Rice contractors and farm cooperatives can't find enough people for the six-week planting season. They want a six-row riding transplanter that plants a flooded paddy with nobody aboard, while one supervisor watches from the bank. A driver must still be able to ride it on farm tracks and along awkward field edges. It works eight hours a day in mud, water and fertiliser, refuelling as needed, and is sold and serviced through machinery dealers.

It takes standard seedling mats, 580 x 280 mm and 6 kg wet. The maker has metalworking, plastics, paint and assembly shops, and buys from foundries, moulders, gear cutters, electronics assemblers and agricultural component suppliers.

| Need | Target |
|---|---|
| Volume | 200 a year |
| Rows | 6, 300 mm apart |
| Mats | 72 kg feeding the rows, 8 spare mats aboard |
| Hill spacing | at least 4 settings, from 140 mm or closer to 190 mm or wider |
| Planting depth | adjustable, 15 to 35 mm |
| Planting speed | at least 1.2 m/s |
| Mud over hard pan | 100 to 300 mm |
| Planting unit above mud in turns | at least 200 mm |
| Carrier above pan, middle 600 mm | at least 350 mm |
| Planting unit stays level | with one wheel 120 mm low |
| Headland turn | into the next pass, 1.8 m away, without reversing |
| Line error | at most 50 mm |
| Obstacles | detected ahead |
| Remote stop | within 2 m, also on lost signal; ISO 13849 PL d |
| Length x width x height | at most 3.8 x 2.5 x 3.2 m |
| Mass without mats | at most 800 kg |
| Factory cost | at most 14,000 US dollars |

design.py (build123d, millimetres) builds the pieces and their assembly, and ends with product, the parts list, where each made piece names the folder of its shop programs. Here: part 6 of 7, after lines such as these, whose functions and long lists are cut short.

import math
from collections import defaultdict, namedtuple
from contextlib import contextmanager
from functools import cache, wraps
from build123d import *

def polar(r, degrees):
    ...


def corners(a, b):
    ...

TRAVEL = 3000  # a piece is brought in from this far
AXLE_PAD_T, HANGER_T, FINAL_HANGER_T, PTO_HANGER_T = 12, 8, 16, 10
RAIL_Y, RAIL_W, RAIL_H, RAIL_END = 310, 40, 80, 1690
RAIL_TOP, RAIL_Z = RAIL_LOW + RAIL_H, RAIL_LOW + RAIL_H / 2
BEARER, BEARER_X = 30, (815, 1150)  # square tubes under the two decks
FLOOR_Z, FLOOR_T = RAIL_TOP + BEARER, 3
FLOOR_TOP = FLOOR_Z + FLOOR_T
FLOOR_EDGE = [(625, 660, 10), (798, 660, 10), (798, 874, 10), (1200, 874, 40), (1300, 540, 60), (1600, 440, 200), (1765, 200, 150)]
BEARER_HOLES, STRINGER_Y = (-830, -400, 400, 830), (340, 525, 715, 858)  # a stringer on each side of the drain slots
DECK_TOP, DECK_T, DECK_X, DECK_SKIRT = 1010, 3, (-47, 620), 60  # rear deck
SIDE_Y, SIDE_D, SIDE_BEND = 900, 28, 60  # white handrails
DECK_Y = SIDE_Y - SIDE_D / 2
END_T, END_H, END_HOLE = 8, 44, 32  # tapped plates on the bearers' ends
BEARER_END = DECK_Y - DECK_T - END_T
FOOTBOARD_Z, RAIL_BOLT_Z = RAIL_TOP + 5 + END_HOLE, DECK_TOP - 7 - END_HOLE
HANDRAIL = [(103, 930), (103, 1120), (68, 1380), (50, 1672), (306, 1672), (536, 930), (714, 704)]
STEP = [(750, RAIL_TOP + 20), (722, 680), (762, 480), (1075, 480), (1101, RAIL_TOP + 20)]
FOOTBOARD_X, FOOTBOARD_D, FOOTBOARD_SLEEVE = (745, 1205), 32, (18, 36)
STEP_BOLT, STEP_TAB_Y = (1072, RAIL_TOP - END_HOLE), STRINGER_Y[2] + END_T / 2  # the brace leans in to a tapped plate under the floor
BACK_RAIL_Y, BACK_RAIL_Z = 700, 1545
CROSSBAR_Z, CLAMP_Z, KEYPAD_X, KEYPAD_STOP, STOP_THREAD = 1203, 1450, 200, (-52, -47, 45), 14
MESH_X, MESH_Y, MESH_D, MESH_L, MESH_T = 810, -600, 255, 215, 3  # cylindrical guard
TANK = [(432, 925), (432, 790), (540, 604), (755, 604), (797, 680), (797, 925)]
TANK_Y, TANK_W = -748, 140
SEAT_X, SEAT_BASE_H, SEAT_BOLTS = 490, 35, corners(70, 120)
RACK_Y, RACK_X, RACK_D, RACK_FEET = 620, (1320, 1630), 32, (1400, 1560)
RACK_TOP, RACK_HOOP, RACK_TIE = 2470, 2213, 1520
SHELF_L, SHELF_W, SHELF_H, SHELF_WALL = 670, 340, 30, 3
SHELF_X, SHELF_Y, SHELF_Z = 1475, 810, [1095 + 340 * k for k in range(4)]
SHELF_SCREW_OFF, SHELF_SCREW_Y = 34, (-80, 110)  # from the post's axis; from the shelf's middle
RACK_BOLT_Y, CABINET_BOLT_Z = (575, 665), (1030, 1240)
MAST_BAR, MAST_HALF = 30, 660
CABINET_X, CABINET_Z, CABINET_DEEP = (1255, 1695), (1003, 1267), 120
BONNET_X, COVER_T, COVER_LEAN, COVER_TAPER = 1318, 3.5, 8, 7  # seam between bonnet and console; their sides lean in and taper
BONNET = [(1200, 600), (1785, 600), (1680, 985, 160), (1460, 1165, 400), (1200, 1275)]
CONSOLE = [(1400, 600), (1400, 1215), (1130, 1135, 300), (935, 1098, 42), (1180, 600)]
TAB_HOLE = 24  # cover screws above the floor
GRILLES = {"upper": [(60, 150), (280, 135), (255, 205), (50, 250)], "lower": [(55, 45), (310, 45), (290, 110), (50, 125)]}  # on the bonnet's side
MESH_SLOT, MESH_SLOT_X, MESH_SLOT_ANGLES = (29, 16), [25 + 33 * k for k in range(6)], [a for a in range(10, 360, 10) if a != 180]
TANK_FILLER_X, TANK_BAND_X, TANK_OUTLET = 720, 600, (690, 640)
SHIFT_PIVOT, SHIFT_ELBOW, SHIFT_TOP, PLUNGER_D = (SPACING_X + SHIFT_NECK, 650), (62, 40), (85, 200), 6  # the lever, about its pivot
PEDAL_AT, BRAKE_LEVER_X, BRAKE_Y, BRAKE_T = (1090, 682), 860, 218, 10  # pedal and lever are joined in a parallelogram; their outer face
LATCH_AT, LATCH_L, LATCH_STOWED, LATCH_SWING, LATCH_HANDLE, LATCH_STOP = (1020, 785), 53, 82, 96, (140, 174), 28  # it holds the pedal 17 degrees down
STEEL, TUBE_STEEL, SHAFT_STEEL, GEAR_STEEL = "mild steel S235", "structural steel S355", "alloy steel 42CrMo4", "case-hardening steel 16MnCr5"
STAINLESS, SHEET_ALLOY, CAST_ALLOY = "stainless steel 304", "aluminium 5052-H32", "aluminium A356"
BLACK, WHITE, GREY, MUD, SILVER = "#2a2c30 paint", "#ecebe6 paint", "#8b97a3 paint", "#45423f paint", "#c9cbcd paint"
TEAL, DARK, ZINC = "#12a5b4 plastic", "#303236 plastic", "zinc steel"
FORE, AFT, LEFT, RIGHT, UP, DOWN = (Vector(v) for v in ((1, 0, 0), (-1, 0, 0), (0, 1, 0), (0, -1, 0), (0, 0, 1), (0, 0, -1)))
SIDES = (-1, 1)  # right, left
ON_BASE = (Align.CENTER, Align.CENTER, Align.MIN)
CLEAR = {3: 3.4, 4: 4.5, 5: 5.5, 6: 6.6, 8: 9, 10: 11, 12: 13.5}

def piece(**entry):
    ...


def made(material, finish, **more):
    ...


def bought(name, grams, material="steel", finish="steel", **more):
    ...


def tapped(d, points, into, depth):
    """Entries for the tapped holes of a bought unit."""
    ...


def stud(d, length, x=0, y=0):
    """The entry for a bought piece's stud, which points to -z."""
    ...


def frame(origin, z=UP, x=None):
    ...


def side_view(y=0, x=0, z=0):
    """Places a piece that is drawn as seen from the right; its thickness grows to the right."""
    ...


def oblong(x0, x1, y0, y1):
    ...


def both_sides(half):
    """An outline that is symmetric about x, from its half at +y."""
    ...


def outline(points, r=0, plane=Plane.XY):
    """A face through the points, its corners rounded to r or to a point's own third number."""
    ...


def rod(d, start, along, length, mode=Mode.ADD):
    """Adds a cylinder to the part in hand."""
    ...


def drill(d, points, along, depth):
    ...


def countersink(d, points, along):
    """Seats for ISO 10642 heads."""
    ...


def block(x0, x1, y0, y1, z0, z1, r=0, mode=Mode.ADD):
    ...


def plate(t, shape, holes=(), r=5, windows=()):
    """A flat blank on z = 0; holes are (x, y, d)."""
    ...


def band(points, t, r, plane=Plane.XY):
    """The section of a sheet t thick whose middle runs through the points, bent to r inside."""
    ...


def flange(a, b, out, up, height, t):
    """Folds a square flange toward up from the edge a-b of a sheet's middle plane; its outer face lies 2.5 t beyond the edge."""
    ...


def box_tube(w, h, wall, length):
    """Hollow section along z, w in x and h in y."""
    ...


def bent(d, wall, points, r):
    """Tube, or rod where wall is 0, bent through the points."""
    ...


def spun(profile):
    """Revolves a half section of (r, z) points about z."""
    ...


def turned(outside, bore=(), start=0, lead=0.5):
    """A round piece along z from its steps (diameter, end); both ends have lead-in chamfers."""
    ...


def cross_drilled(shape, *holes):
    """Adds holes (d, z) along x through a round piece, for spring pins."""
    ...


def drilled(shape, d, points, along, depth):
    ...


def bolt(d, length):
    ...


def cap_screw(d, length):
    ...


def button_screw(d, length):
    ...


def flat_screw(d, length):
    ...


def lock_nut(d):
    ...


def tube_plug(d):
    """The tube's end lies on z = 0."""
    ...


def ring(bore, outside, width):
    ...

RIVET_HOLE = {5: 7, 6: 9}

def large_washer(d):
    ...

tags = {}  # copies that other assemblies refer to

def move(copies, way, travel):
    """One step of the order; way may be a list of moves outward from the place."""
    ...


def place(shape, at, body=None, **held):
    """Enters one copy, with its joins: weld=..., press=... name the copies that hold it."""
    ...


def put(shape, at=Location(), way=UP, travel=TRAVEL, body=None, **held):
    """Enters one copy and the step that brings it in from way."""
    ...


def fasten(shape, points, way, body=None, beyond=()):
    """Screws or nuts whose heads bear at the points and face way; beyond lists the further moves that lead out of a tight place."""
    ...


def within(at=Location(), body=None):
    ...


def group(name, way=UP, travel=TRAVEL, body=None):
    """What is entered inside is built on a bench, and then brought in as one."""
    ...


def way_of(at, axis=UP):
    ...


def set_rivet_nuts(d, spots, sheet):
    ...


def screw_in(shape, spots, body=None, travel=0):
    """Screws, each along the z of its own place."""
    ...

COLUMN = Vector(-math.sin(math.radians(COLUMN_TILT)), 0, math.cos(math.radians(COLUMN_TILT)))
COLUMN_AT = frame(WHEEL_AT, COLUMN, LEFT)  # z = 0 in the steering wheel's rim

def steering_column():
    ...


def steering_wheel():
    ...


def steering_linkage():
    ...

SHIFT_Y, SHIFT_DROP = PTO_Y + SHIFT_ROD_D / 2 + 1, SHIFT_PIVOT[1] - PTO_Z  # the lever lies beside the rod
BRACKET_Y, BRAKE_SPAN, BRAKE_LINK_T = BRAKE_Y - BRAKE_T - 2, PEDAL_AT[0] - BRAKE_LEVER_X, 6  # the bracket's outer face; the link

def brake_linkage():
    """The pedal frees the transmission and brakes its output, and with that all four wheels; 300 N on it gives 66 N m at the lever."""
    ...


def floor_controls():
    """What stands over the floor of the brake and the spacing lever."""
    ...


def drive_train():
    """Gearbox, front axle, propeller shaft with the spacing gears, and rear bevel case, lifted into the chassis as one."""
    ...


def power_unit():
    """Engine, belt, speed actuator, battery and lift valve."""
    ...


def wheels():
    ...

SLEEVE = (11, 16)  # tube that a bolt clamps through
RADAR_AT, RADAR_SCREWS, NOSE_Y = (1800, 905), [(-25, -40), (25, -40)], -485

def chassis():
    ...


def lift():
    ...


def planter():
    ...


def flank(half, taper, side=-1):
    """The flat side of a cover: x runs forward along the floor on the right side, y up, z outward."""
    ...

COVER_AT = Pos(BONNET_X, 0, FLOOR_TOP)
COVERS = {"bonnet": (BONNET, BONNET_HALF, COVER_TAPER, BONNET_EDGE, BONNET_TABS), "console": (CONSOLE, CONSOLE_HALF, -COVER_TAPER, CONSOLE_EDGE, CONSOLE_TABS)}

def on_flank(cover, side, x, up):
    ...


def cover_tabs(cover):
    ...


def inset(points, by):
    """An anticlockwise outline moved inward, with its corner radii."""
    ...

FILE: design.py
@cache
def cover_form(cover, wall):
    """The closed body of a cover, wall inside its skin."""
    profile, half, taper, edge, _ = COVERS[cover]
    with BuildPart() as form:
        extrude(outline(inset(profile, wall), plane=Plane.XZ), 500, both=True)
        for s in SIDES:
            split(bisect_by=flank(half, taper, s).offset(-wall), keep=Keep.BOTTOM)
        cut_x = profile[0][0]
        rims = [e for e in form.edges() if (e @ 0).Y * (e @ 1).Y > 0 and e.center().Z > profile[0][1] + 10 and abs(e.center().X - cut_x) > 10]
        fillet(rims, edge - wall)
    return form.part


def cover_shell(cover, keep):
    with BuildPart() as shell:
        add(cover_form(cover, 0))
        add(cover_form(cover, COVER_T), mode=Mode.SUBTRACT)
        split(bisect_by=Plane.XY.offset(FLOOR_TOP + 0.5))
        split(bisect_by=Plane.YZ.offset(BONNET_X + (0.5 if keep == Keep.TOP else -0.5)), keep=keep)
        with Locations(*cover_tabs(cover)):
            Cylinder(CLEAR[5] / 2, 12, mode=Mode.SUBTRACT)
    return shell.part


def seated(cover):
    """A cover about its own origin, where the seam meets the floor."""
    with BuildPart() as part:
        add(COVER_AT.inverse() * cover)
    return part.part


def on_profile(a, b, share):
    """A place on the face between two corners of a cover's outline; z points outward."""
    a, b = Vector(a[0], 0, a[1]), Vector(b[0], 0, b[1])
    return frame(a + (b - a) * share, LEFT.cross(b - a).normalized(), LEFT)


HEADLAMP_AT, DASH_AT = on_profile(*BONNET[1:3], 0.68), on_profile(*CONSOLE[1:3], 0.56)
LAMP_SCREWS, DASH_SCREWS = [(-100, 0), (100, 0)], [(-70, 45), (70, 45)]


@made("ASA", TEAL)
def make_bonnet():
    with BuildPart() as bonnet:
        add(cover_shell("bonnet", Keep.TOP))
        with Locations(*[on_flank("bonnet", s, x, up) for s in SIDES for up in (82, 180) for x in range(100, 250, 35)]):
            Cylinder(12, 12, mode=Mode.SUBTRACT)  # air passes through these behind the grilles
        with Locations(*[HEADLAMP_AT * Pos(x, y) for x, y in LAMP_SCREWS]):
            Cylinder(CLEAR[5] / 2, 12, mode=Mode.SUBTRACT)
        with Locations(HEADLAMP_AT):
            Cylinder(6, 12, mode=Mode.SUBTRACT)
    return seated(bonnet.part)


@made("ASA", "#4b4d52 plastic")
def make_console():
    with BuildPart() as console:
        add(cover_shell("console", Keep.BOTTOM))
        drill(46, [(COLUMN_AT * Pos(0, 0, -200)).position], -COLUMN, 100)
        with Locations(*[DASH_AT * Pos(x, y) for x, y in DASH_SCREWS]):
            Cylinder(CLEAR[5] / 2, 12, mode=Mode.SUBTRACT)
        with Locations(DASH_AT * Pos(0, DASH_SCREWS[0][1])):
            Cylinder(6, 12, mode=Mode.SUBTRACT)
    return seated(console.part)


def grille(name, up):
    return plate(3, GRILLES[name], r=12, windows=[outline(oblong(x - 5, x + 5, up - 20, up + 20), 4) for x in range(82, 250, 18)])


@made("ASA", DARK)
def make_upper_grille():
    return grille("upper", 180)


@made("ASA", DARK)
def make_lower_grille():
    return grille("lower", 82)


@bought("LED headlamp bar 12 V 18 W", 450, "PC", "#dfe6ea plastic", threads=tapped(5, [(*p, 0) for p in LAMP_SCREWS], UP, 12))
def make_headlamp():
    with BuildPart() as lamp:
        extrude(outline(oblong(-140, 140, -28, 28), 22), 18, taper=15)
        drill(5, LAMP_SCREWS, UP, 12)
    return lamp.part


POD_STOP = (90, 41, 58)  # a stop button within reach from the seat


@bought("instrument pod with key switch, lift buttons and electric hand lever, 12 V CAN", 1100, "ABS", "#cfd2d8 plastic", threads=tapped(5, [(*p, 0) for p in DASH_SCREWS], UP, 12) + tapped(22, [POD_STOP], DOWN, STOP_THREAD + 2))
def make_instrument_pod():
    with BuildPart() as pod:
        extrude(outline(oblong(-125, 125, 10, 72), 24), 58, taper=8)
        fillet(pod.edges().group_by(Axis.Z)[-1], 10)
        add(bent(10, 0, [(-110, 40, 25), (-190, 40, 25), (-190, -5, 95)], 20))
        with Locations((-190, -5, 100)):
            Sphere(26)
        drill(5, DASH_SCREWS, UP, 12)
        drill(22, [POD_STOP], DOWN, STOP_THREAD + 2)
    return pod.part


@made(SHEET_ALLOY, "aluminium")
def make_cover_tab():
    """Drawn on the cover's side, about its screw."""
    c, n = polar(1, COVER_LEAN)
    deep = COVER_T + 1.5
    knee = -TAB_HOLE + (1.5 + deep * n) / c
    with BuildPart() as tab:
        extrude(band([(-deep, 14), (-deep, knee), (-deep - 30 * c, knee + 30 * n)], 3, 4, Plane((0, 0, 0), x_dir=UP, z_dir=AFT)), 15, both=True)
        drill(RIVET_HOLE[5], [(0, 0, 0)], DOWN, 8)
    return tab.part


MESH_SCREWS = [(MESH_X + x, MESH_Y) for x in (50, MESH_L - 50)]


@made(SHEET_ALLOY, "#d9dad6 paint")
def make_floor_plate():
    drains = [outline(oblong(x - 6, x + 6, s * y - 50, s * y + 50), 5) for x in range(880, 1110, 45) for s in SIDES for y in (450, 790)]
    bay = outline(both_sides([(1178, 165, 15), (1335, 165, 10), (1335, 262, 10), (1675, 222, 30)]))
    holes = [(x, y, CLEAR[6]) for x in BEARER_X for y in BEARER_HOLES] + [(*p, CLEAR[6]) for p in MESH_SCREWS]
    levers = [oblong(SHIFT_PIVOT[0] + 20, SHIFT_PIVOT[0] + 146, SHIFT_Y - HANGER_T - 4, SHIFT_Y + HANGER_T + 3), oblong(LATCH_AT[0] - 46, PEDAL_AT[0] + 44, BRACKET_Y - HANGER_T - 3, BRAKE_Y + 3)]
    return plate(FLOOR_T, both_sides(FLOOR_EDGE), holes, windows=[bay, *drains, *[outline(slot, 3) for slot in levers]])


BACK_POST_X = DECK_X[0] - SIDE_D / 2


def along(path, z):
    """Where the first falling leg of a path passes the height z."""
    (x0, z0), (x1, z1) = next((a, b) for a, b in zip(path, path[1:]) if a[1] > z >= b[1])
    return x0 + (x1 - x0) * (z - z0) / (z1 - z0)


def behind(z):
    return along(HANDRAIL[3::-1], z)


RAIL_BOLTS = [(HANDRAIL[0][0], RAIL_BOLT_Z), (along(HANDRAIL, RAIL_BOLT_Z), RAIL_BOLT_Z)]
CLAMP_BOLTS = [(behind(CLAMP_Z), CLAMP_Z), (along(HANDRAIL, CLAMP_Z), CLAMP_Z)]
KEYPAD_BOLTS = [(KEYPAD_X + 40 * s, HANDRAIL[3][1]) for s in SIDES]
UPPER_BEARER_X = [x for x, _ in RAIL_BOLTS]


@made(SHEET_ALLOY, WHITE)
def make_rear_deck():
    t = DECK_T
    x0, x1, y, z = DECK_X[0] + 2.5 * t, DECK_X[1] - 2.5 * t, DECK_Y - 2.5 * t, -t / 2
    with BuildPart() as deck:
        block(x0, x1, -y, y, -t, 0)
        for s in SIDES:
            flange((x0 + 4, s * y, z), (x1 - 4, s * y, z), LEFT * s, DOWN, DECK_SKIRT, t)
        extrude(outline([(x0, -28), (x0, -DECK_SKIRT - 2), (x0 + 125, -DECK_SKIRT - 2)], plane=Plane.XZ), SIDE_Y, both=True, mode=Mode.SUBTRACT)  # the skirts sweep up at the back
        flange((x0, 4 - y, z), (x0, y - 4, z), AFT, DOWN, DECK_SKIRT - 10, t)
        flange((x1, -660, z), (x1, 660, z), FORE, DOWN, DECK_TOP - FLOOR_TOP, t)
        drill(CLEAR[6], [(x, v, 0) for x in UPPER_BEARER_X for v in BEARER_HOLES], DOWN, t)
        drill(CLEAR[8], [(SEAT_X + u, v, 0) for u, v in SEAT_BOLTS], DOWN, t)
        drill(CLEAR[8], [(x, -SIDE_Y, h - DECK_TOP) for x, h in RAIL_BOLTS], LEFT, 2 * SIDE_Y)
        drill(CLEAR[8], [(DECK_X[0], s * BACK_RAIL_Y, -30) for s in SIDES], FORE, t)
        extrude([outline(oblong(x - 6, x + 6, s * 640 - 110, s * 640 + 110), 5) for x in range(330, 490, 50) for s in SIDES], -t, mode=Mode.SUBTRACT)
    return deck.part


@made(SHEET_ALLOY, "#12a5b4 paint")
def make_seat_base():
    with BuildPart() as base:
        block(-115, 115, -190, 190, SEAT_BASE_H - 3, SEAT_BASE_H)
        for s in SIDES:
            flange((-115, s * 190, SEAT_BASE_H - 1.5), (115, s * 190, SEAT_BASE_H - 1.5), LEFT * s, DOWN, SEAT_BASE_H, 3)
        drill(CLEAR[8], SEAT_BOLTS, UP, SEAT_BASE_H)
    return base.part


@made(STEEL, ZINC)
def make_seat_spacer():
    return ring(*SLEEVE, SEAT_BASE_H - 3)


@bought("pan seat with steel shell, vinyl covered", 6500, "foam", "#6d6f74 plastic", threads=tapped(8, [(*p, 0) for p in SEAT_BOLTS], UP, 20))
def make_seat():
    profile = [(-125, 0, 45), (275, 0, 22), (255, 62, 30), (110, 82, 200), (-35, 75, 70), (-75, 355, 32), (-150, 355, 32)]
    with BuildPart() as seat:
        extrude(outline(profile, plane=Plane.XZ), 220, both=True)
        fillet([e for e in seat.edges() if abs(e.center().Y) > 219], 18)
        drill(8, SEAT_BOLTS, UP, 20)
    return seat.part


@made(STAINLESS, "#b9b0a6 paint")
def make_mesh_guard():
    """Its axis is x and its seam lies on top."""
    r = MESH_D / 2
    with BuildPart() as guard:
        rod(MESH_D, (0, 0, 0), FORE, MESH_L)
        drill(MESH_D - 2 * MESH_T, [(0, 0, 0)], FORE, MESH_L)
        with Locations(*[Rot(a, 0, 0) * Pos(x, 0, r) for a in MESH_SLOT_ANGLES for x in MESH_SLOT_X]):
            Box(*MESH_SLOT, 4 * MESH_T, mode=Mode.SUBTRACT)
        drill(CLEAR[6], [(x - MESH_X, 0, -r - 1) for x, _ in MESH_SCREWS], UP, MESH_T + 3)
    return guard.part


def fuel_tank_form(wall):
    with BuildPart() as form:
        extrude(outline(inset([(*p, 40) for p in TANK], wall), plane=Plane.XZ), TANK_W / 2 - wall, both=True)
        fillet([e for e in form.edges() if abs(e.center().Y) > TANK_W / 2 - wall - 1], 20 - wall)
    return form.part


@made("HDPE", "#4a4a4e plastic")
def make_fuel_tank():
    with BuildPart() as tank:
        add(fuel_tank_form(0))
        add(fuel_tank_form(5), mode=Mode.SUBTRACT)
        drill(40, [(TANK_FILLER_X, 0, TANK[0][1])], DOWN, 6)
        drill(12, [(TANK_OUTLET[0], TANK_W / 2, TANK_OUTLET[1])], RIGHT, 6)
    return tank.part


@bought("push-in filler neck with vented fuel cap, 40 mm", 70, "PA6", DARK)
def make_fuel_cap():
    return turned([(41.2, -5.1), (40, 0), (62, 16)], [(30, -2), (2, 16)], start=-14)


@bought("push-in fuel tap with strainer and barbed NBR bushing, hole 12", 40, "brass", "brass")
def make_fuel_tap():
    return turned([(13, -5.1), (12, 0), (20, 14), (8, 30)], [(4, 30)], start=-12)


@bought("stainless band clamp 20 mm", 150, STAINLESS, "steel", flexible=True)
def make_tank_band():
    low, high, half = TANK[2][1] - 3, TANK[0][1], TANK_W / 2
    loop = lambda g: outline([(-half - g, low - g, g + 0.01), (half + g, low - g, g + 0.01), (half + g, high + g, 20 + g), (-half - g, high + g, 20 + g)], plane=Plane.YZ)
    with BuildPart() as strap:
        extrude(loop(0.8), 10, both=True)
        extrude(loop(0), 10, both=True, mode=Mode.SUBTRACT)
    return strap.part


# ---------------------------------------------------------------- White handrails, footboards and steps
def in_side_view(points):
    return [(x, 0, z) for x, z in points]


@made(STEEL, WHITE)
def make_handrail():
    tube = bent(SIDE_D, 2, in_side_view(HANDRAIL), SIDE_BEND)
    return drilled(tube, CLEAR[8], [(x, -20, z) for x, z in RAIL_BOLTS + CLAMP_BOLTS + KEYPAD_BOLTS], LEFT, 40)


CROSSBAR_X = behind(CROSSBAR_Z) + SIDE_D / 2 + 1.6, along(HANDRAIL, CROSSBAR_Z) - SIDE_D / 2 - 4.1


@made(STEEL, WHITE)
def make_crossbar():
    return turned([(22, round(CROSSBAR_X[1] - CROSSBAR_X[0], 1))], [(18, round(CROSSBAR_X[1] - CROSSBAR_X[0], 1))], lead=0)


@made(STEEL, WHITE)
def make_footboard_tube():
    length = FOOTBOARD_X[1] - FOOTBOARD_X[0]
    return cross_drilled(ring(FOOTBOARD_D - 4, FOOTBOARD_D, length), *[(FOOTBOARD_SLEEVE[0], x - FOOTBOARD_X[0]) for x in BEARER_X])


@made(STEEL, WHITE)
def make_footboard_sleeve():
    """Welded through the tube and on the brace, so that each bolt clamps solid steel flat on its plate."""
    return ring(CLEAR[8], *FOOTBOARD_SLEEVE)


@made(STEEL, WHITE)
def make_step():
    return bent(22, 2, in_side_view(STEP), 44)


FOOTBOARD_Y = BEARER_END + END_T + FOOTBOARD_SLEEVE[1] / 2
STEP_LEG = Vector(STEP[4][0] - STEP[3][0], 0, STEP[4][1] - STEP[3][1]).normalized()
BRACE_D, BRACE_LAP, BRACE_TOP = 12, 45, 24


def brace_line(s):
    """Where a step's brace starts, beside the front leg; and how far its upper bend lies from there along the leg and across it."""
    start = Vector(STEP[3][0], s * FOOTBOARD_Y, STEP[3][1]) + STEP_LEG * 45 + STEP_LEG.cross(LEFT) * 17
    span = Vector(STEP_BOLT[0], s * (STEP_TAB_Y + BRACE_D), STEP_BOLT[1]) - STEP_LEG * (FOOTBOARD_SLEEVE[0] / 2 + BRACE_TOP) - start
    return start, span.dot(STEP_LEG), span - STEP_LEG * span.dot(STEP_LEG)


@made(STEEL, WHITE)
def make_step_brace():
    """It lies along the step's front leg, and leans inward to the frame: the cross stay that keeps the step from swinging."""
    _, rise, across = brace_line(1)
    return bent(BRACE_D, 0, in_side_view([(0, 0), (0, BRACE_LAP), (across.length, rise), (across.length, rise + BRACE_TOP)]), 24)


@made(STEEL, WHITE)
def make_side_marker():
    return bent(12, 0, [(0, 0, 0), (0, 0, 480)], 0)


@made(STEEL, WHITE)
def make_back_rail():
    end = behind(BACK_RAIL_Z)
    half = [(end, SIDE_Y - SIDE_D / 2), (end, SIDE_Y - 80), (BACK_POST_X, BACK_RAIL_Y + 40)]
    return bent(SIDE_D, 2, [(x, y, 0) for x, y in both_sides(half)], SIDE_BEND)


@made(STEEL, WHITE)
def make_back_post():
    return cross_drilled(ring(SIDE_D - 4, SIDE_D, BACK_RAIL_Z - SIDE_D / 2 - DECK_TOP + 50), (CLEAR[8], 20))


@made(STEEL, WHITE)
def make_rail_clamp():
    return plate(4, oblong(-36, 36, -85, 16), [(0, 0, CLEAR[8])], 8)


@made("plywood", "#c7a793 paint")
def make_rail_board():
    low, high = CLAMP_Z - 25, HANDRAIL[3][1] - 25
    return plate(6, [(behind(low) - 14, low), (along(HANDRAIL, low) + 14, low), (along(HANDRAIL, high) + 10, high, 30), (behind(high) + 25, high, 30), (behind(high) + 25, BACK_RAIL_Z - 25), (behind(high) - 8, BACK_RAIL_Z - 30)], [(*p, CLEAR[8]) for p in CLAMP_BOLTS], 4)


KEYPAD = "pendant station with 8-key CAN keypad, IP65"


@bought(KEYPAD, 700, "ABS", "#eeeeee plastic", threads=tapped(8, [(40 * s, 0, 0) for s in SIDES], UP, 25) + tapped(22, [KEYPAD_STOP], DOWN, STOP_THREAD + 2))
def make_keypad_box():
    with BuildPart() as box:
        block(-70, 70, -82, 42, 0, 45, 6)
        drill(8, [(40 * s, 0, 0) for s in SIDES], UP, 25)
        drill(22, [KEYPAD_STOP], DOWN, STOP_THREAD + 2)
    return box.part


@bought(KEYPAD, 60, "silicone", "#6a6470 plastic")
def make_keypad_keys():
    with BuildPart() as keys:
        block(-34, 64, -76, -18, 45, 47, 4)
        with Locations((15, -47, 47)), GridLocations(23, 26, 4, 2):
            Cylinder(8, 2, align=ON_BASE)
    return keys.part


@bought("22 mm mushroom stop button with 2 NC contacts, IP65", 50, "PA6", "#c0281e plastic", threads=stud(22, STOP_THREAD))
def make_stop_button():
    return turned([(22, 0), (26, 3), (20, 12), (30, 24)], start=-STOP_THREAD, lead=1.5)


# ---------------------------------------------------------------- Racks and shelves
FOOT_TOP = RAIL_TOP + HANGER_T


@made(STEEL, BLACK)
def make_rack_mast():
    path = [(RACK_FEET[0], FOOT_TOP), (RACK_FEET[0], 810), (RACK_X[0], 950), (RACK_X[0], RACK_TOP - 4)]
    return drilled(bent(RACK_D, 2.5, in_side_view(path), 2 * RACK_D), CLEAR[8], [(RACK_X[0], -20, z) for z in CABINET_BOLT_Z], LEFT, 40)


@made(STEEL, BLACK)
def make_rack_hoop():
    path = [(RACK_FEET[1], FOOT_TOP), (RACK_FEET[1], 810), (RACK_X[1], 920), (RACK_X[1], RACK_HOOP), (RACK_X[0] + RACK_D / 2, RACK_HOOP)]
    return drilled(bent(RACK_D, 2.5, in_side_view(path), 2 * RACK_D), CLEAR[8], [(RACK_X[1], -20, z) for z in CABINET_BOLT_Z], LEFT, 40)


@made(STEEL, BLACK)
def make_rack_tie():
    return ring(18, 22, RACK_X[1] - RACK_X[0] - RACK_D)


@made(STEEL, BLACK)
def make_rack_foot():
    return plate(HANGER_T, oblong(RACK_FEET[0] - 28, RACK_FEET[1] + 28, -65, 65), [(x, y - RACK_Y, CLEAR[10]) for x in RACK_FEET for y in RACK_BOLT_Y] + [(x, 0, 10) for x in RACK_FEET], 10)


@made(STEEL, BLACK)
def make_mast_plug():
    return drilled(turned([(RACK_D - 5.2, -4), (RACK_D, 0)], start=-30), 12, [(0, 0, 0)], DOWN, 30)


@made(STEEL, BLACK)
def make_shelf_bracket():
    """Drawn for the right rack: the web lies on x = 0, the shelf's seat on z = 0 and the post's axis on y = 0."""
    t, reach = 3, -300
    with BuildPart() as bracket:
        extrude(outline([(reach, -7.5), (reach, -24, 4), (-15, -100, 10), (14, -100, 6), (14, -7.5)], plane=Plane.YZ), t)
        flange((t / 2, reach, -7.5), (t / 2, 14, -7.5), UP, FORE, 32, t)
        drill(CLEAR[5], [(SHELF_SCREW_OFF - RACK_D / 2, RACK_Y - SHELF_Y + y, 0) for y in SHELF_SCREW_Y], DOWN, t)
    return bracket.part


SHELF_SCREWS = [(x - SHELF_X + SHELF_SCREW_OFF, y) for x in RACK_X for y in SHELF_SCREW_Y]


def shelf_form(wall):
    """The shelf's body, open below; each end is cut back for the hand that lifts a mat."""
    a, b = SHELF_L / 2, SHELF_W / 2
    end = [(a, -b, 22), (a, -85, 14), (a - 32, -65, 14), (a - 32, 65, 14), (a, 85, 14), (a, b, 22)]
    with BuildPart() as form:
        extrude(outline(inset(end + [(-x, -y, r) for x, y, r in end], wall)), SHELF_H - wall, taper=2)
    return form.part


def shelf_lip(length):
    """Keeps a mat on; its ends slope and blend into its top."""
    half = length / 2
    with BuildPart() as lip:
        extrude(outline(oblong(-half - 1, half + 1, -1.7, 1.7)), 21, taper=1.5)
        extrude(outline([(-half, 0), (half, 0), (half - 16, 20, 10), (16 - half, 20, 10)], plane=Plane.XZ), 3, both=True, mode=Mode.INTERSECT)
    return lip.part


@made("PP", TEAL)
def make_shelf():
    a, b, w, top = SHELF_L / 2, SHELF_W / 2, SHELF_WALL, SHELF_H
    under = Plane.XY.offset(top - w)
    with BuildPart() as shelf:
        add(shelf_form(0))
        add(shelf_form(w), mode=Mode.SUBTRACT)
        for s in SIDES:
            for x, length, y in ((-a + 66, 84, -123), (5, 190, 123)):
                add(Pos(x, s * (b - 3.2), top) * shelf_lip(length))
                add(Pos(s * (a - 3.2), y, top) * Rot(0, 0, 90) * shelf_lip(46))
            extrude(outline(oblong(-a + 2.5, a - 2.5, s * 132 - 1.1, s * 132 + 1.1), plane=under), -14, taper=1)
            extrude(outline(oblong(s * 235 - 1.1, s * 235 + 1.1, -b + 2.5, b - 2.5), plane=under), -13, taper=1)
        with Locations(*SHELF_SCREWS):
            Cone(5.2, 5.7, top - w, align=ON_BASE)
            Cone(3.1, 2.75, top - w, align=ON_BASE, mode=Mode.SUBTRACT)
        countersink(5, [(*p, top) for p in SHELF_SCREWS], DOWN)
        for x in range(-78, 150, 44):
            extrude([outline(oblong(x - 17, x + 17, y - 12, y + 12), plane=Plane.XY.offset(top)) for y in range(-102, 103, 34)], -w, mode=Mode.SUBTRACT)
    return shelf.part


@bought("spare seedling mat, rolled", 6000, "foam", "#5d7a34 plastic", prop=True)
def make_spare_mat():
    with BuildPart() as roll:
        tufts = [polar(150 if k % 2 else 128, 7.5 * k) for k in range(48)]
        extrude(outline([(x, 0.72 * z + 80) for x, z in tufts if 0.72 * z > -70], plane=Plane.XZ), 140, both=True)
        block(-90, 90, -140, 140, 0, 30)
    return roll.part


@bought("stack of empty seedling trays", 1500, "PP", "#7d6f6a plastic", prop=True)
def make_empty_trays():
    with BuildPart() as trays:
        for k in range(3):
            block(-290, 290, -140, 140, 22 * k, 22 * k + 18, 15)
            block(-298, 298, -148, 148, 22 * k + 18, 22 * k + 22, 15)
        block(-285, 285, -135, 135, 46, 66, 12, Mode.SUBTRACT)
    return trays.part

def bodywork():
    """Floor, covers, deck, seat, tank and the white rails."""
    with group("floor"):
        floor = put(make_floor_plate(), Pos(0, 0, FLOOR_Z))
        for at in cover_tabs("bonnet") + cover_tabs("console"):
            set_rivet_nuts(5, [at * Pos(0, 0, -COVER_T)], put(make_cover_tab(), at, weld=floor))
        put(make_mesh_guard(), Pos(MESH_X, MESH_Y, FLOOR_TOP + MESH_D / 2))
        fasten(button_screw(6, 16), [(*p, FLOOR_Z) for p in MESH_SCREWS], DOWN)
        fasten(lock_nut(6), [(*p, FLOOR_TOP + MESH_T + 0.05) for p in MESH_SCREWS], UP)
    fasten(button_screw(6, 16), [(x, y, FLOOR_TOP) for x in BEARER_X for y in BEARER_HOLES], UP)
    floor_controls()
    steering_column()
    with group("console", COLUMN):
        put(make_console(), COVER_AT)
        put(make_instrument_pod(), DASH_AT, way_of(DASH_AT))
        screw_in(make_stop_button(), [DASH_AT * Pos(*POD_STOP)])
        screw_in(button_screw(5, 12), [DASH_AT * frame((*p, -COVER_T), DOWN) for p in DASH_SCREWS])
    steering_wheel()
    with group("bonnet", FORE + UP * 4):
        bonnet = put(make_bonnet(), COVER_AT)
        for shape in (make_upper_grille(), make_lower_grille()):
            for s in SIDES:  # bonded on; the left ones are turned over
                at = on_flank("bonnet", s, 0, 0)
                put(shape, at if s < 0 else at * Pos(0, 0, 3) * Rot(0, 180, 0), way_of(at), glue=bonnet)
        put(make_headlamp(), HEADLAMP_AT, way_of(HEADLAMP_AT))
        screw_in(button_screw(5, 12), [HEADLAMP_AT * frame((*p, -COVER_T), DOWN) for p in LAMP_SCREWS])
    screw_in(button_screw(5, 12), cover_tabs("bonnet") + cover_tabs("console"))
    with within(Pos(0, TANK_Y, 0)):
        with group("fuel tank", RIGHT):
            tank = put(make_fuel_tank())
            put(make_fuel_cap(), Pos(TANK_FILLER_X, 0, TANK[0][1]), snap=tank)
        put(make_fuel_tap(), frame((TANK_OUTLET[0], TANK_W / 2, TANK_OUTLET[1]), LEFT), LEFT, 40, snap=tank)
        put(make_tank_band(), Pos(TANK_BAND_X, 0, 0), "wound", clamp=tank)
    with group("rear deck"):
        deck = put(make_rear_deck(), Pos(0, 0, DECK_TOP))
        fasten(make_seat_spacer(), [(SEAT_X + u, v, DECK_TOP) for u, v in SEAT_BOLTS], UP)
        put(make_seat_base(), Pos(SEAT_X, 0, DECK_TOP))
        put(make_seat(), Pos(SEAT_X, 0, DECK_TOP + SEAT_BASE_H))
        fasten(bolt(8, 50), [(SEAT_X + u, v, DECK_TOP - DECK_T) for u, v in SEAT_BOLTS], DOWN)
    fasten(button_screw(6, 16), [(x, y, DECK_TOP) for x in UPPER_BEARER_X for y in BEARER_HOLES], UP)
    with group("handrails"):
        back = put(make_back_rail(), Pos(0, 0, BACK_RAIL_Z))
        for s in SIDES:
            put(make_back_post(), Pos(BACK_POST_X, s * BACK_RAIL_Y, DECK_TOP - 50), DOWN, weld=back)
            rail = put(make_handrail(), Pos(0, s * SIDE_Y, 0), LEFT * s, weld=back)
            put(make_crossbar(), frame((CROSSBAR_X[0], s * SIDE_Y, CROSSBAR_Z), FORE), LEFT * s, weld=rail)
    for s in SIDES:
        out = LEFT * s
        fasten(bolt(8, 50), [(x, s * (SIDE_Y + SIDE_D / 2), z) for x, z in RAIL_BOLTS], out)
        fasten(bolt(8, 50), [(BACK_POST_X - SIDE_D / 2, s * BACK_RAIL_Y, DECK_TOP - 30)], AFT)
        fasten(lock_nut(8), [(DECK_X[0] + DECK_T, s * BACK_RAIL_Y, DECK_TOP - 30)], FORE, beyond=[FORE * 20, DOWN * 100, LEFT * s * TRAVEL])
        with group(f"footboard {s + 2}", out):
            tube = put(make_footboard_tube(), frame((FOOTBOARD_X[0], s * FOOTBOARD_Y, FOOTBOARD_Z), FORE))
            step = put(make_step(), Pos(0, s * FOOTBOARD_Y, 0), DOWN, weld=tube)
            for x in BEARER_X:
                put(make_footboard_sleeve(), frame((x, s * (BEARER_END + END_T), FOOTBOARD_Z), out), out, weld=tube)
            start, _, across = brace_line(s)
            brace = put(make_step_brace(), frame(start, STEP_LEG, across.normalized()), -out, weld=step)
            put(make_footboard_sleeve(), frame((STEP_BOLT[0], s * STEP_TAB_Y, STEP_BOLT[1]), out), -out, weld=brace)
            put(make_side_marker(), frame((FOOTBOARD_X[1] - 65, s * FOOTBOARD_Y, FOOTBOARD_Z - FOOTBOARD_D / 2 - 6), FORE), DOWN, weld=tube)
        put(tube_plug(FOOTBOARD_D), frame((FOOTBOARD_X[1], s * FOOTBOARD_Y, FOOTBOARD_Z), FORE), FORE, 20, press=tube)
        fasten(bolt(8, 50), [(x, s * (FOOTBOARD_Y + FOOTBOARD_SLEEVE[1] / 2), FOOTBOARD_Z) for x in BEARER_X], out)
        fasten(bolt(8, 50), [(STEP_BOLT[0], s * (STEP_TAB_Y + FOOTBOARD_SLEEVE[1]), STEP_BOLT[1])], out)
        put(make_rail_board(), side_view(s * (DECK_Y - 3) + 3), -out, 100)
        for x, z in CLAMP_BOLTS:
            put(make_rail_clamp(), side_view(s * (SIDE_Y + SIDE_D / 2 + 2) + 2, x, z) * Rot(0, 0, 17 if x > KEYPAD_X else 5), out)
        fasten(bolt(8, 50), [(x, s * (SIDE_Y + SIDE_D / 2 + 4), z) for x, z in CLAMP_BOLTS], out)
        fasten(lock_nut(8), [(x, s * (DECK_Y - 6), z) for x, z in CLAMP_BOLTS], -out)
    at = side_view(-SIDE_Y - SIDE_D / 2, KEYPAD_X, KEYPAD_BOLTS[0][1])
    move([place(make_keypad_box(), at), place(make_keypad_keys(), at)], RIGHT, TRAVEL)
    screw_in(make_stop_button(), [at * Pos(*KEYPAD_STOP)])
    fasten(bolt(8, 50), [(x, -DECK_Y, z) for x, z in KEYPAD_BOLTS], LEFT)
    put(make_spare_mat(), Pos(165, -200, DECK_TOP), rests=deck)


def racks():
    for s in SIDES:
        turn = Rot(0, 0, 90 + 90 * s)
        with group(f"rack {s + 2}"):
            foot = put(make_rack_foot(), Pos(0, s * RACK_Y, RAIL_TOP))
            mast = put(make_rack_mast(), Pos(0, s * RACK_Y, 0), weld=foot)
            hoop = put(make_rack_hoop(), Pos(0, s * RACK_Y, 0), FORE, weld=[foot, mast])
            put(make_rack_tie(), frame((RACK_X[0] + RACK_D / 2, s * RACK_Y, RACK_TIE), FORE), UP, 200, weld=[mast, hoop])
            put(make_mast_plug(), Pos(RACK_X[0], s * RACK_Y, RACK_TOP), weld=mast)
            if s < 0:
                put(make_terminal_arm(), frame(TERMINAL_AT, AFT, RIGHT) * Pos(0, 0, -5), AFT, weld=mast)
            for z in SHELF_Z:
                for x, post in zip(RACK_X, (mast, hoop)):
                    put(make_shelf_bracket(), Pos(x, s * RACK_Y, z) * turn * Pos(RACK_D / 2, 0, 0), LEFT * s, weld=post)
        fasten(bolt(10, 80), [(x, s * y, FOOT_TOP) for x in RACK_FEET for y in RACK_BOLT_Y], UP)
        fasten(lock_nut(10), [(x, s * y, RAIL_TOP - 60) for x in RACK_FEET for y in RACK_BOLT_Y], DOWN)


def shelves():
    for s in SIDES:
        for z in SHELF_Z:
            with within(Pos(SHELF_X, s * SHELF_Y, z) * Rot(0, 0, 90 + 90 * s)):
                tags["shelf", s, z] = put(make_shelf(), way=RIGHT)
                fasten(flat_screw(5, 40), [(*p, SHELF_H) for p in SHELF_SCREWS], UP)
                fasten(lock_nut(5), [(*p, -3) for p in SHELF_SCREWS], DOWN)
    put(make_empty_trays(), Pos(SHELF_X, -SHELF_Y, SHELF_Z[1] + SHELF_H), [UP * 40, RIGHT * 600], rests=tags["shelf", -1, SHELF_Z[1]])


# ---------------------------------------------------------------- Guidance kit
CABINET_L, CABINET_H, CABINET_T = CABINET_X[1] - CABINET_X[0], CABINET_Z[1] - CABINET_Z[0], 2
CABINET_AT = frame((sum(CABINET_X) / 2, RACK_D / 2 - RACK_Y, sum(CABINET_Z) / 2), LEFT, AFT)  # x aft, y up, z into the cabinet
CABINET_BOLTS = [(sum(CABINET_X) / 2 - x, z - sum(CABINET_Z) / 2) for x in RACK_X for z in CABINET_BOLT_Z]
LID_SCREWS, LID_SCREW_Z = (-150, 150), CABINET_DEEP - 12
BOARD_AT, BOARD_SIZE, BOARD_T, BOARD_Z = (70, 10), (160, 110), 1.6, CABINET_T + 10
STANDOFF_D = 7.1
FUSE_AT = (58, -22)  # its holder has a locating peg
BOARD_HOLES = [(x, y) for x in (-74, 0, 74) for y in (-49, 49)]
SUPPLY_TERMINAL_X, DRIVE_TERMINAL_X, OUTPUT_TERMINAL_X, LOOM_TERMINAL_Y = 55, 25, -38, (0, -26, 26)  # along the board's lower and left edges
RECEIVER_AT, RECEIVER_SCREWS = (-110, 20), [(0, -40), (0, 40)]
RELAY_BOX_AT, RELAY_BOX, RELAY_BOX_SCREWS = (186, 15), (50, 110, 55), [(0, -35), (0, 35)]
STOP_RECEIVER_AT, STOP_RECEIVER = frame((CABINET_T - CABINET_L / 2, 20, 54), FORE), (100, 80, 35)  # inside the cabinet's front wall, its x up
STOP_STUDS, STOP_STUD_L = [(-35, 0), (35, 0)], 10
STOP_SOCKETS, STOP_SOCKET_D, STOP_SOCKET_L = {"contactor": -24, "buttons": 0, "supply": 24}, 12, 12  # M12 to IEC 61076-2-101, each with its own keying
GLAND_Z, GLAND_X = 50, {name: 190 - 38 * k for k, name in enumerate(("plus", "minus", "steering", "actuators", "chassis", "keypad", "radar", "console", "mast", "aerials"))}
DOME_SOCKETS, WHIP_SOCKETS, AERIAL_HOLES = (-45, -27), (9, 27, 45), [polar(4.2, 60 * k) for k in range(6)]
MAST_TOPS, MAST_HANGERS, STUD_L = (400, 330, 220, -60, -170), (30, 295, 520), 40  # stub, whips, inertial unit; camera, sounder, mirror
TERMINAL_AT, VESA = (RACK_X[0] - RACK_D / 2 - 5, -460, 1420), corners(37.5, 37.5)


@made("galvanised steel DX51D", GREY)
def make_cabinet():
    # The corners are filled with seam sealer
    t = CABINET_T
    a, b = CABINET_L / 2 - 2.5 * t, CABINET_H / 2 - 2.5 * t
    with BuildPart() as box:
        block(-a, a, -b, b, 0, t)
        for s in SIDES:
            flange((2 - a, s * b, t / 2), (a - 2, s * b, t / 2), LEFT * s, UP, CABINET_DEEP, t)
            flange((s * a, 2 - b, t / 2), (s * a, b - 2, t / 2), FORE * s, UP, CABINET_DEEP, t)
        drill(CLEAR[8], CABINET_BOLTS, UP, t)
        drill(STANDOFF_D, [(BOARD_AT[0] + x, BOARD_AT[1] + y) for x, y in BOARD_HOLES], UP, t)
        drill(CLEAR[5], [(RECEIVER_AT[0] + x, RECEIVER_AT[1] + y) for x, y in RECEIVER_SCREWS], UP, t)
        drill(CLEAR[5], [(RELAY_BOX_AT[0] + x, RELAY_BOX_AT[1] + y) for x, y in RELAY_BOX_SCREWS], UP, t)
        drill(CLEAR[5], [(STOP_RECEIVER_AT * Pos(*p)).position for p in STOP_STUDS], AFT, t)
        drill(RIVET_HOLE[5], [(x, -CABINET_H, LID_SCREW_Z) for x in LID_SCREWS], LEFT, 2 * CABINET_H)
        drill(20.2, [(x, -CABINET_H / 2, GLAND_Z) for x in GLAND_X.values()], LEFT, t)
    return box.part


@made("galvanised steel DX51D", GREY)
def make_cabinet_lid():
    t, b = 1.5, CABINET_H / 2 + 0.85
    with BuildPart() as cover:
        extrude(band([(-b, CABINET_DEEP - 24), (-b, CABINET_DEEP + 3), (b, CABINET_DEEP + 3), (b, CABINET_DEEP - 24)], t, 2, Plane.YZ), CABINET_L / 2, both=True)
        drill(CLEAR[5], [(x, -CABINET_H, LID_SCREW_Z) for x in LID_SCREWS], LEFT, 2 * CABINET_H)
    return cover.part


@bought("snap-in cable gland 20 mm with two seal inserts: plain for cable 5 to 13, slit for six 4 mm leads", 12, "PA6", "black plastic")
def make_cable_gland():
    # The rubber insert lies in the bore; the aerials' gland takes the slit one, which seals each of the six leads
    return turned([(21.5, -CABINET_T), (20, 0), (27, 6), (23, 22)], [(13, 22)], -7)


@bought("relay and fuse box 12 V: 80 A contactor with 0.4 A coil, fuses 40, 20 and 5 A, two 80 A studs", 420, "PA6", "black plastic", threads=tapped(5, [(*p, 0) for p in RELAY_BOX_SCREWS], UP, 12))
def make_relay_box():
    a, b, h = RELAY_BOX
    with BuildPart() as box:
        block(-a / 2, a / 2, -b / 2, b / 2, 0, h, 5)
        drill(5, RELAY_BOX_SCREWS, UP, 12)
    return box.part


@piece(bought=f"STANDOFF M4x{BOARD_Z}")
def make_standoff():
    return ring(4, STANDOFF_D, BOARD_Z)


@bought("self-adhesive EPDM foam strip 12 x 3.2", 12, "EPDM foam", "black rubber")
def make_lid_gasket():
    """The cabinet's rim squeezes it by 30%."""
    a, b, top = CABINET_L / 2, CABINET_H / 2, CABINET_DEEP + 2.25
    with BuildPart() as gasket:
        block(-a, a, -b, b, top - 3.2, top)
        block(12 - a, a - 12, 12 - b, b - 12, top - 3.2, top, mode=Mode.SUBTRACT)
    return gasket.part


@made("FR4", "green")
def make_controller_board():
    return plate(BOARD_T, oblong(-BOARD_SIZE[0] / 2, BOARD_SIZE[0] / 2, -BOARD_SIZE[1] / 2, BOARD_SIZE[1] / 2), [(*p, 4.3) for p in BOARD_HOLES] + [(FUSE_AT[0] + 1.2, FUSE_AT[1] + 4.6, 2.4)], 0)


@bought("dual-antenna RTK receiver with 4G modem, radio and path computer, 12 V 1.5 A, CAN", 900, "aluminium", "black paint", threads=tapped(5, [(*p, 0) for p in RECEIVER_SCREWS], UP, 12))
def make_receiver():
    with BuildPart() as box:
        block(-60, 60, -70, 70, 0, 52, 8)
        for x in DOME_SOCKETS + WHIP_SOCKETS:
            rod(12, (x, -70, 28), RIGHT, 12)
        drill(5, RECEIVER_SCREWS, UP, 12)
    return box.part


RADIO_STOP = "wireless emergency stop receiver, ISO 13849 PL d, 2.4 GHz, 12 V 0.2 A, two force-guided 4 A contacts that open on a stop or after 0.5 s without signal, with its hand transmitter"


@bought(RADIO_STOP, 280, "aluminium", "#e0b400 paint", threads=[entry for p in STOP_STUDS for entry in stud(5, STOP_STUD_L, *p)])
def make_stop_receiver():
    """One contact lies in each stop chain. Both are open without current, and once open stay so until the transmitter resets them."""
    # The supervisor carries the transmitter
    a, b, h = STOP_RECEIVER
    with BuildPart() as box:
        block(-a / 2, a / 2, -b / 2, b / 2, 0, h, 6)
        for y in STOP_SOCKETS.values():
            rod(STOP_SOCKET_D, (a / 2, y, h / 2), FORE, STOP_SOCKET_L)
        rod(STOP_SOCKET_D, (-a / 2, 0, h / 2), AFT, STOP_SOCKET_L)  # for the stub aerial
        for p in STOP_STUDS:
            rod(5, p, DOWN, STOP_STUD_L)
        chamfer(box.edges().group_by(Axis.Z)[0], 0.5)
    return box.part


@made(STEEL, BLACK)
def make_mast_bar():
    """x is up."""
    m = MAST_BAR / 2
    with BuildPart() as bar:
        add(box_tube(MAST_BAR, MAST_BAR, 3, 2 * MAST_HALF))
        drill(CLEAR[12], [(m, 0, MAST_HALF + s * RACK_Y) for s in SIDES], AFT, MAST_BAR)
        drill(CLEAR[8], [(m, 0, MAST_HALF + y) for y in MAST_TOPS + MAST_HANGERS], AFT, MAST_BAR)
    return bar.part


@bought("GNSS dome antenna 150 on a 5/8 inch pole adapter with M12 stud", 520, "ASA", "#f2f2f2 plastic", threads=stud(12, 52))
def make_antenna():
    return spun([(0, -52), (6, -52), (6, 0), (11, 0), (11, 32), (24, 34), (72, 56, 4), (74, 68, 6), (45, 86, 60), (0, 91)])


@bought("whip aerial for 4G or 433 MHz, 280 long, M8 stud", 60, "stainless steel 304", "#9aa0a6 paint", threads=stud(8, STUD_L))
def make_whip_aerial():
    with BuildPart() as aerial:
        add(turned([(8, 0), (20, 25)], start=-STUD_L))
        lean = Vector(*polar(1, 78)[:1], 0, polar(1, 78)[1])
        rod(4, (0, 0, 20), lean, 260)
        rod(8, Vector(0, 0, 20) + lean * 200, lean, 35)
    return aerial.part


@bought("rubber stub aerial for the remote stop, 2.4 GHz, 200 long, M8 stud", 40, "TPE", "black plastic", threads=stud(8, STUD_L))
def make_stub_aerial():
    with BuildPart() as aerial:
        add(turned([(8, 0), (20, 20)], start=-STUD_L))
        rod(13, (0, 0, 14), (-0.2, 0, 1), 190)
    return aerial.part


@bought("inertial unit with status lamp, 12 V 0.3 A, CAN, M8 stud", 380, "ASA", "#f2f2f2 plastic", threads=stud(8, STUD_L))
def make_inertial_unit():
    with BuildPart() as unit:
        block(-38, 38, -60, 60, 0, 48, 24)
        fillet(unit.edges().group_by(Axis.Z)[-1], 16)
        rod(8, (0, 0, 0), DOWN, STUD_L)
    return unit.part


@bought("dome camera 12 V 4 W, M8 stud", 350, "ASA", "#d8d8dc plastic", threads=stud(8, STUD_L))
def make_dome_camera():
    return spun([(0, -STUD_L), (4, -STUD_L), (4, 0), (36, 0), (42, 80, 38), (0, 80)])


@bought("warning sounder 12 V 0.5 A on a swivel, M8 stud", 260, "ABS", "#55505a plastic", threads=stud(8, STUD_L))
def make_sounder():
    with BuildPart() as horn:
        add(turned([(8, 0), (14, 70)], start=-STUD_L))
        rod(48, (18, 0, 55), (0.55, 0, 0.83), 90)
    return horn.part


@bought("round mirror 160 on a stalk, M8 stud", 420, "PP", "#a9a2aa plastic", threads=stud(8, STUD_L))
def make_mirror():
    with BuildPart() as part:
        add(turned([(8, 0), (18, 40)], start=-STUD_L))
        rod(18, (0, 0, 30), (0.24, 0, 1), 270)
        with Locations(frame((80, 0, 360), LEFT)):
            add(spun([(0, -14), (80, -14, 4), (80, 6, 8), (0, 24)]))
    return part.part


@made(STEEL, BLACK)
def make_terminal_arm():
    """Drawn from behind, about the terminal's VESA 75 pattern."""
    return plate(5, [(-50, -50), (50, -50), (80, -25), (174, -25), (174, 25), (80, 25), (50, 50), (-50, 50)], [(*p, CLEAR[5]) for p in VESA], 6)


@bought("10 inch guidance terminal with sun hood, 12 V 2 A, CAN, VESA 75", 1800, "ABS", "#3a3638 plastic", threads=tapped(5, [(*p, 0) for p in VESA], UP, 10))
def make_terminal():
    with BuildPart() as terminal:
        extrude(outline([(-85, 0), (88, 0), (88, 90), (62, 160), (-85, 155)], 8, Plane.YZ), 135, both=True)
        block(-128, 128, -76, 58, 42, 170, 6, Mode.SUBTRACT)
        drill(5, VESA, UP, 10)
    return terminal.part


@bought("77 GHz obstacle radar with work lamp, 12 V 1.5 A, CAN", 650, "PBT-GF30", "#4a484d plastic")
def make_radar():
    with BuildPart() as radar:
        extrude(outline([(-60, -62), (50, -62), (70, 65), (-60, 65)], 10), 90)
        drill(CLEAR[8], RADAR_SCREWS, UP, 90)
    return radar.part


def guidance_kit():
    with within(CABINET_AT):
        with group("cabinet", travel=60):
            box = put(make_cabinet())
            posts = [(BOARD_AT[0] + x, BOARD_AT[1] + y) for x, y in BOARD_HOLES]
            move([place(make_standoff(), Pos(*p), press=box) for p in posts], DOWN, TRAVEL)
            move([place(make_cable_gland(), frame((x, -CABINET_H / 2, GLAND_Z), RIGHT), snap=box) for x in GLAND_X.values()], RIGHT, TRAVEL)
            put(make_stop_receiver(), STOP_RECEIVER_AT, [FORE * (STOP_STUD_L + 1), UP * TRAVEL])
            fasten(lock_nut(5), [(STOP_RECEIVER_AT * Pos(*p, -CABINET_T)).position for p in STOP_STUDS], AFT)
            put(make_relay_box(), Pos(*RELAY_BOX_AT, CABINET_T))
            fasten(button_screw(5, 12), [(RELAY_BOX_AT[0] + x, RELAY_BOX_AT[1] + y, 0) for x, y in RELAY_BOX_SCREWS], DOWN)
            set_rivet_nuts(5, [frame((x, s * CABINET_H / 2, LID_SCREW_Z), LEFT * s) for x in LID_SCREWS for s in SIDES], box)
            put(make_controller_board(), Pos(*BOARD_AT, BOARD_Z))
            fasten(cap_screw(4, 12), [(*p, BOARD_Z + BOARD_T) for p in posts], UP)
            put(make_receiver(), Pos(*RECEIVER_AT, CABINET_T))
            fasten(button_screw(5, 12), [(RECEIVER_AT[0] + x, RECEIVER_AT[1] + y, 0) for x, y in RECEIVER_SCREWS], DOWN)
        fasten(bolt(8, 50), [(*p, -RACK_D) for p in CABINET_BOLTS], DOWN)
        screw_in(lock_nut(8), [Pos(*p, CABINET_T) for p in CABINET_BOLTS], travel=CABINET_DEEP + 10)
        with group("cabinet lid", travel=100):
            cover = put(make_cabinet_lid())
            put(make_lid_gasket(), way=DOWN, glue=cover)
        for s in SIDES:
            fasten(button_screw(5, 12), [(x, s * (CABINET_H / 2 + 1.6), LID_SCREW_Z) for x in LID_SCREWS], LEFT * s)
    with within(frame(TERMINAL_AT, AFT, RIGHT)):
        put(make_terminal(), travel=100)
        fasten(button_screw(5, 12), [(*p, -5) for p in VESA], DOWN)
    with within(side_view(NOSE_Y, *RADAR_AT)):
        put(make_radar(), Pos(0, 0, HANGER_T))
        for shape, out in ((large_washer(8), 0), (cap_screw(8, 110), 2)):
            fasten(shape, [(*p, HANGER_T + 90 + out) for p in RADAR_SCREWS], UP)
        fasten(lock_nut(8), [(*p, 0) for p in RADAR_SCREWS], DOWN)
    with within(Pos(RACK_X[0], 0, RACK_TOP)):
        with group("mast bar"):
            put(make_mast_bar(), frame((0, -MAST_HALF, MAST_BAR / 2), LEFT, UP))
            for shape, y, turn in zip((make_stub_aerial(), *[make_whip_aerial()] * 3, make_inertial_unit()), MAST_TOPS, (0, 90, 0, 30, 0)):
                put(shape, Pos(0, y, MAST_BAR) * Rot(0, 0, turn))
            for shape, y in zip((make_dome_camera(), make_sounder(), make_mirror()), MAST_HANGERS):
                put(shape, frame((0, y, 0), DOWN), DOWN)
            fasten(lock_nut(8), [(0, y, 0) for y in MAST_TOPS], DOWN)
            fasten(lock_nut(8), [(0, y, MAST_BAR) for y in MAST_HANGERS], UP)
        fasten(make_antenna(), [(0, s * RACK_Y, MAST_BAR) for s in SIDES], UP)


def assemble():
    """The order of assembly; it enters every copy with its place, body and joins."""
    chassis()
    drive_train()
    steering_linkage()
    brake_linkage()
    power_unit()
    wheels()
    lift()
    planter()
    bodywork()
    racks()
    guidance_kit()
    shelves()


# ---------------------------------------------------------------- Cables and hoses
TRUNK_Y, TRUNK_Z = -RAIL_Y - 36, RAIL_Z + 8  # the loom runs along the outside of the right rail


def cable(d, *points, finish="black rubber"):
    """Straight runs and rounded corners through points that lie on the frame, or (body, point)."""
    held = [p if isinstance(p[0], str) else ("frame", p) for p in map(tuple, points)]
    at = [Vector(p) for _, p in held]
    legs = [b - a for a, b in zip(at, at[1:])]
    corner = lambda k, leg, s: (held[k][0], at[k] + leg.normalized() * s * min(0.4 * leg.length, 5 * d + 10), leg)
    run = [(held[0][0], at[0], legs[0]), *(c for k in range(1, len(legs)) for c in (corner(k, legs[k - 1], -1), corner(k, legs[k], 1))), (held[-1][0], at[-1], legs[-1])]
    return {"d": d, "finish": finish, "through": [[body, [round(v, 1) for v in p], [round(v, 3) for v in leg.normalized()]] for body, p, leg in run]}


def in_cabinet(*point):
    return (CABINET_AT * Pos(*point)).position


def on_board(x, y=-BOARD_SIZE[1] / 2):
    """A terminal on the board's lower or left edge."""
    return BOARD_AT[0] + x, BOARD_AT[1] + y, BOARD_Z + 8


def on_relay_box(x, z):
    return RELAY_BOX_AT[0] + x, RELAY_BOX_AT[1] - RELAY_BOX[1] / 2, z


def on_receiver(x):
    return RECEIVER_AT[0] + x, RECEIVER_AT[1] - 82, CABINET_T + 28


def on_stop_receiver(end, y=0, out=0):
    """A socket on its upper (1) or lower (-1) end."""
    return tuple((STOP_RECEIVER_AT * Pos(end * (STOP_RECEIVER[0] / 2 + STOP_SOCKET_L + out), y, STOP_RECEIVER[2] / 2)).position)


def stop_lead(socket, drop_x, *ends):
    """From the stop receiver along the cabinet's roof to drop_x, and down from there."""
    start, (x, y, z) = (on_stop_receiver(1, STOP_SOCKETS[socket], out) for out in (0, 40))
    return cable(4, *[in_cabinet(*p) for p in (start, (x, y, z), (drop_x, y, z), *ends)])


def from_cabinet(gland, start, hole=(0, 0)):
    """From a terminal in the cabinet out through a gland."""
    x, low = GLAND_X[gland] + hole[0], -CABINET_H / 2
    return [in_cabinet(*p) for p in (start, *((x, low + up, GLAND_Z + hole[1]) for up in (45, 10, -30, -60)))]
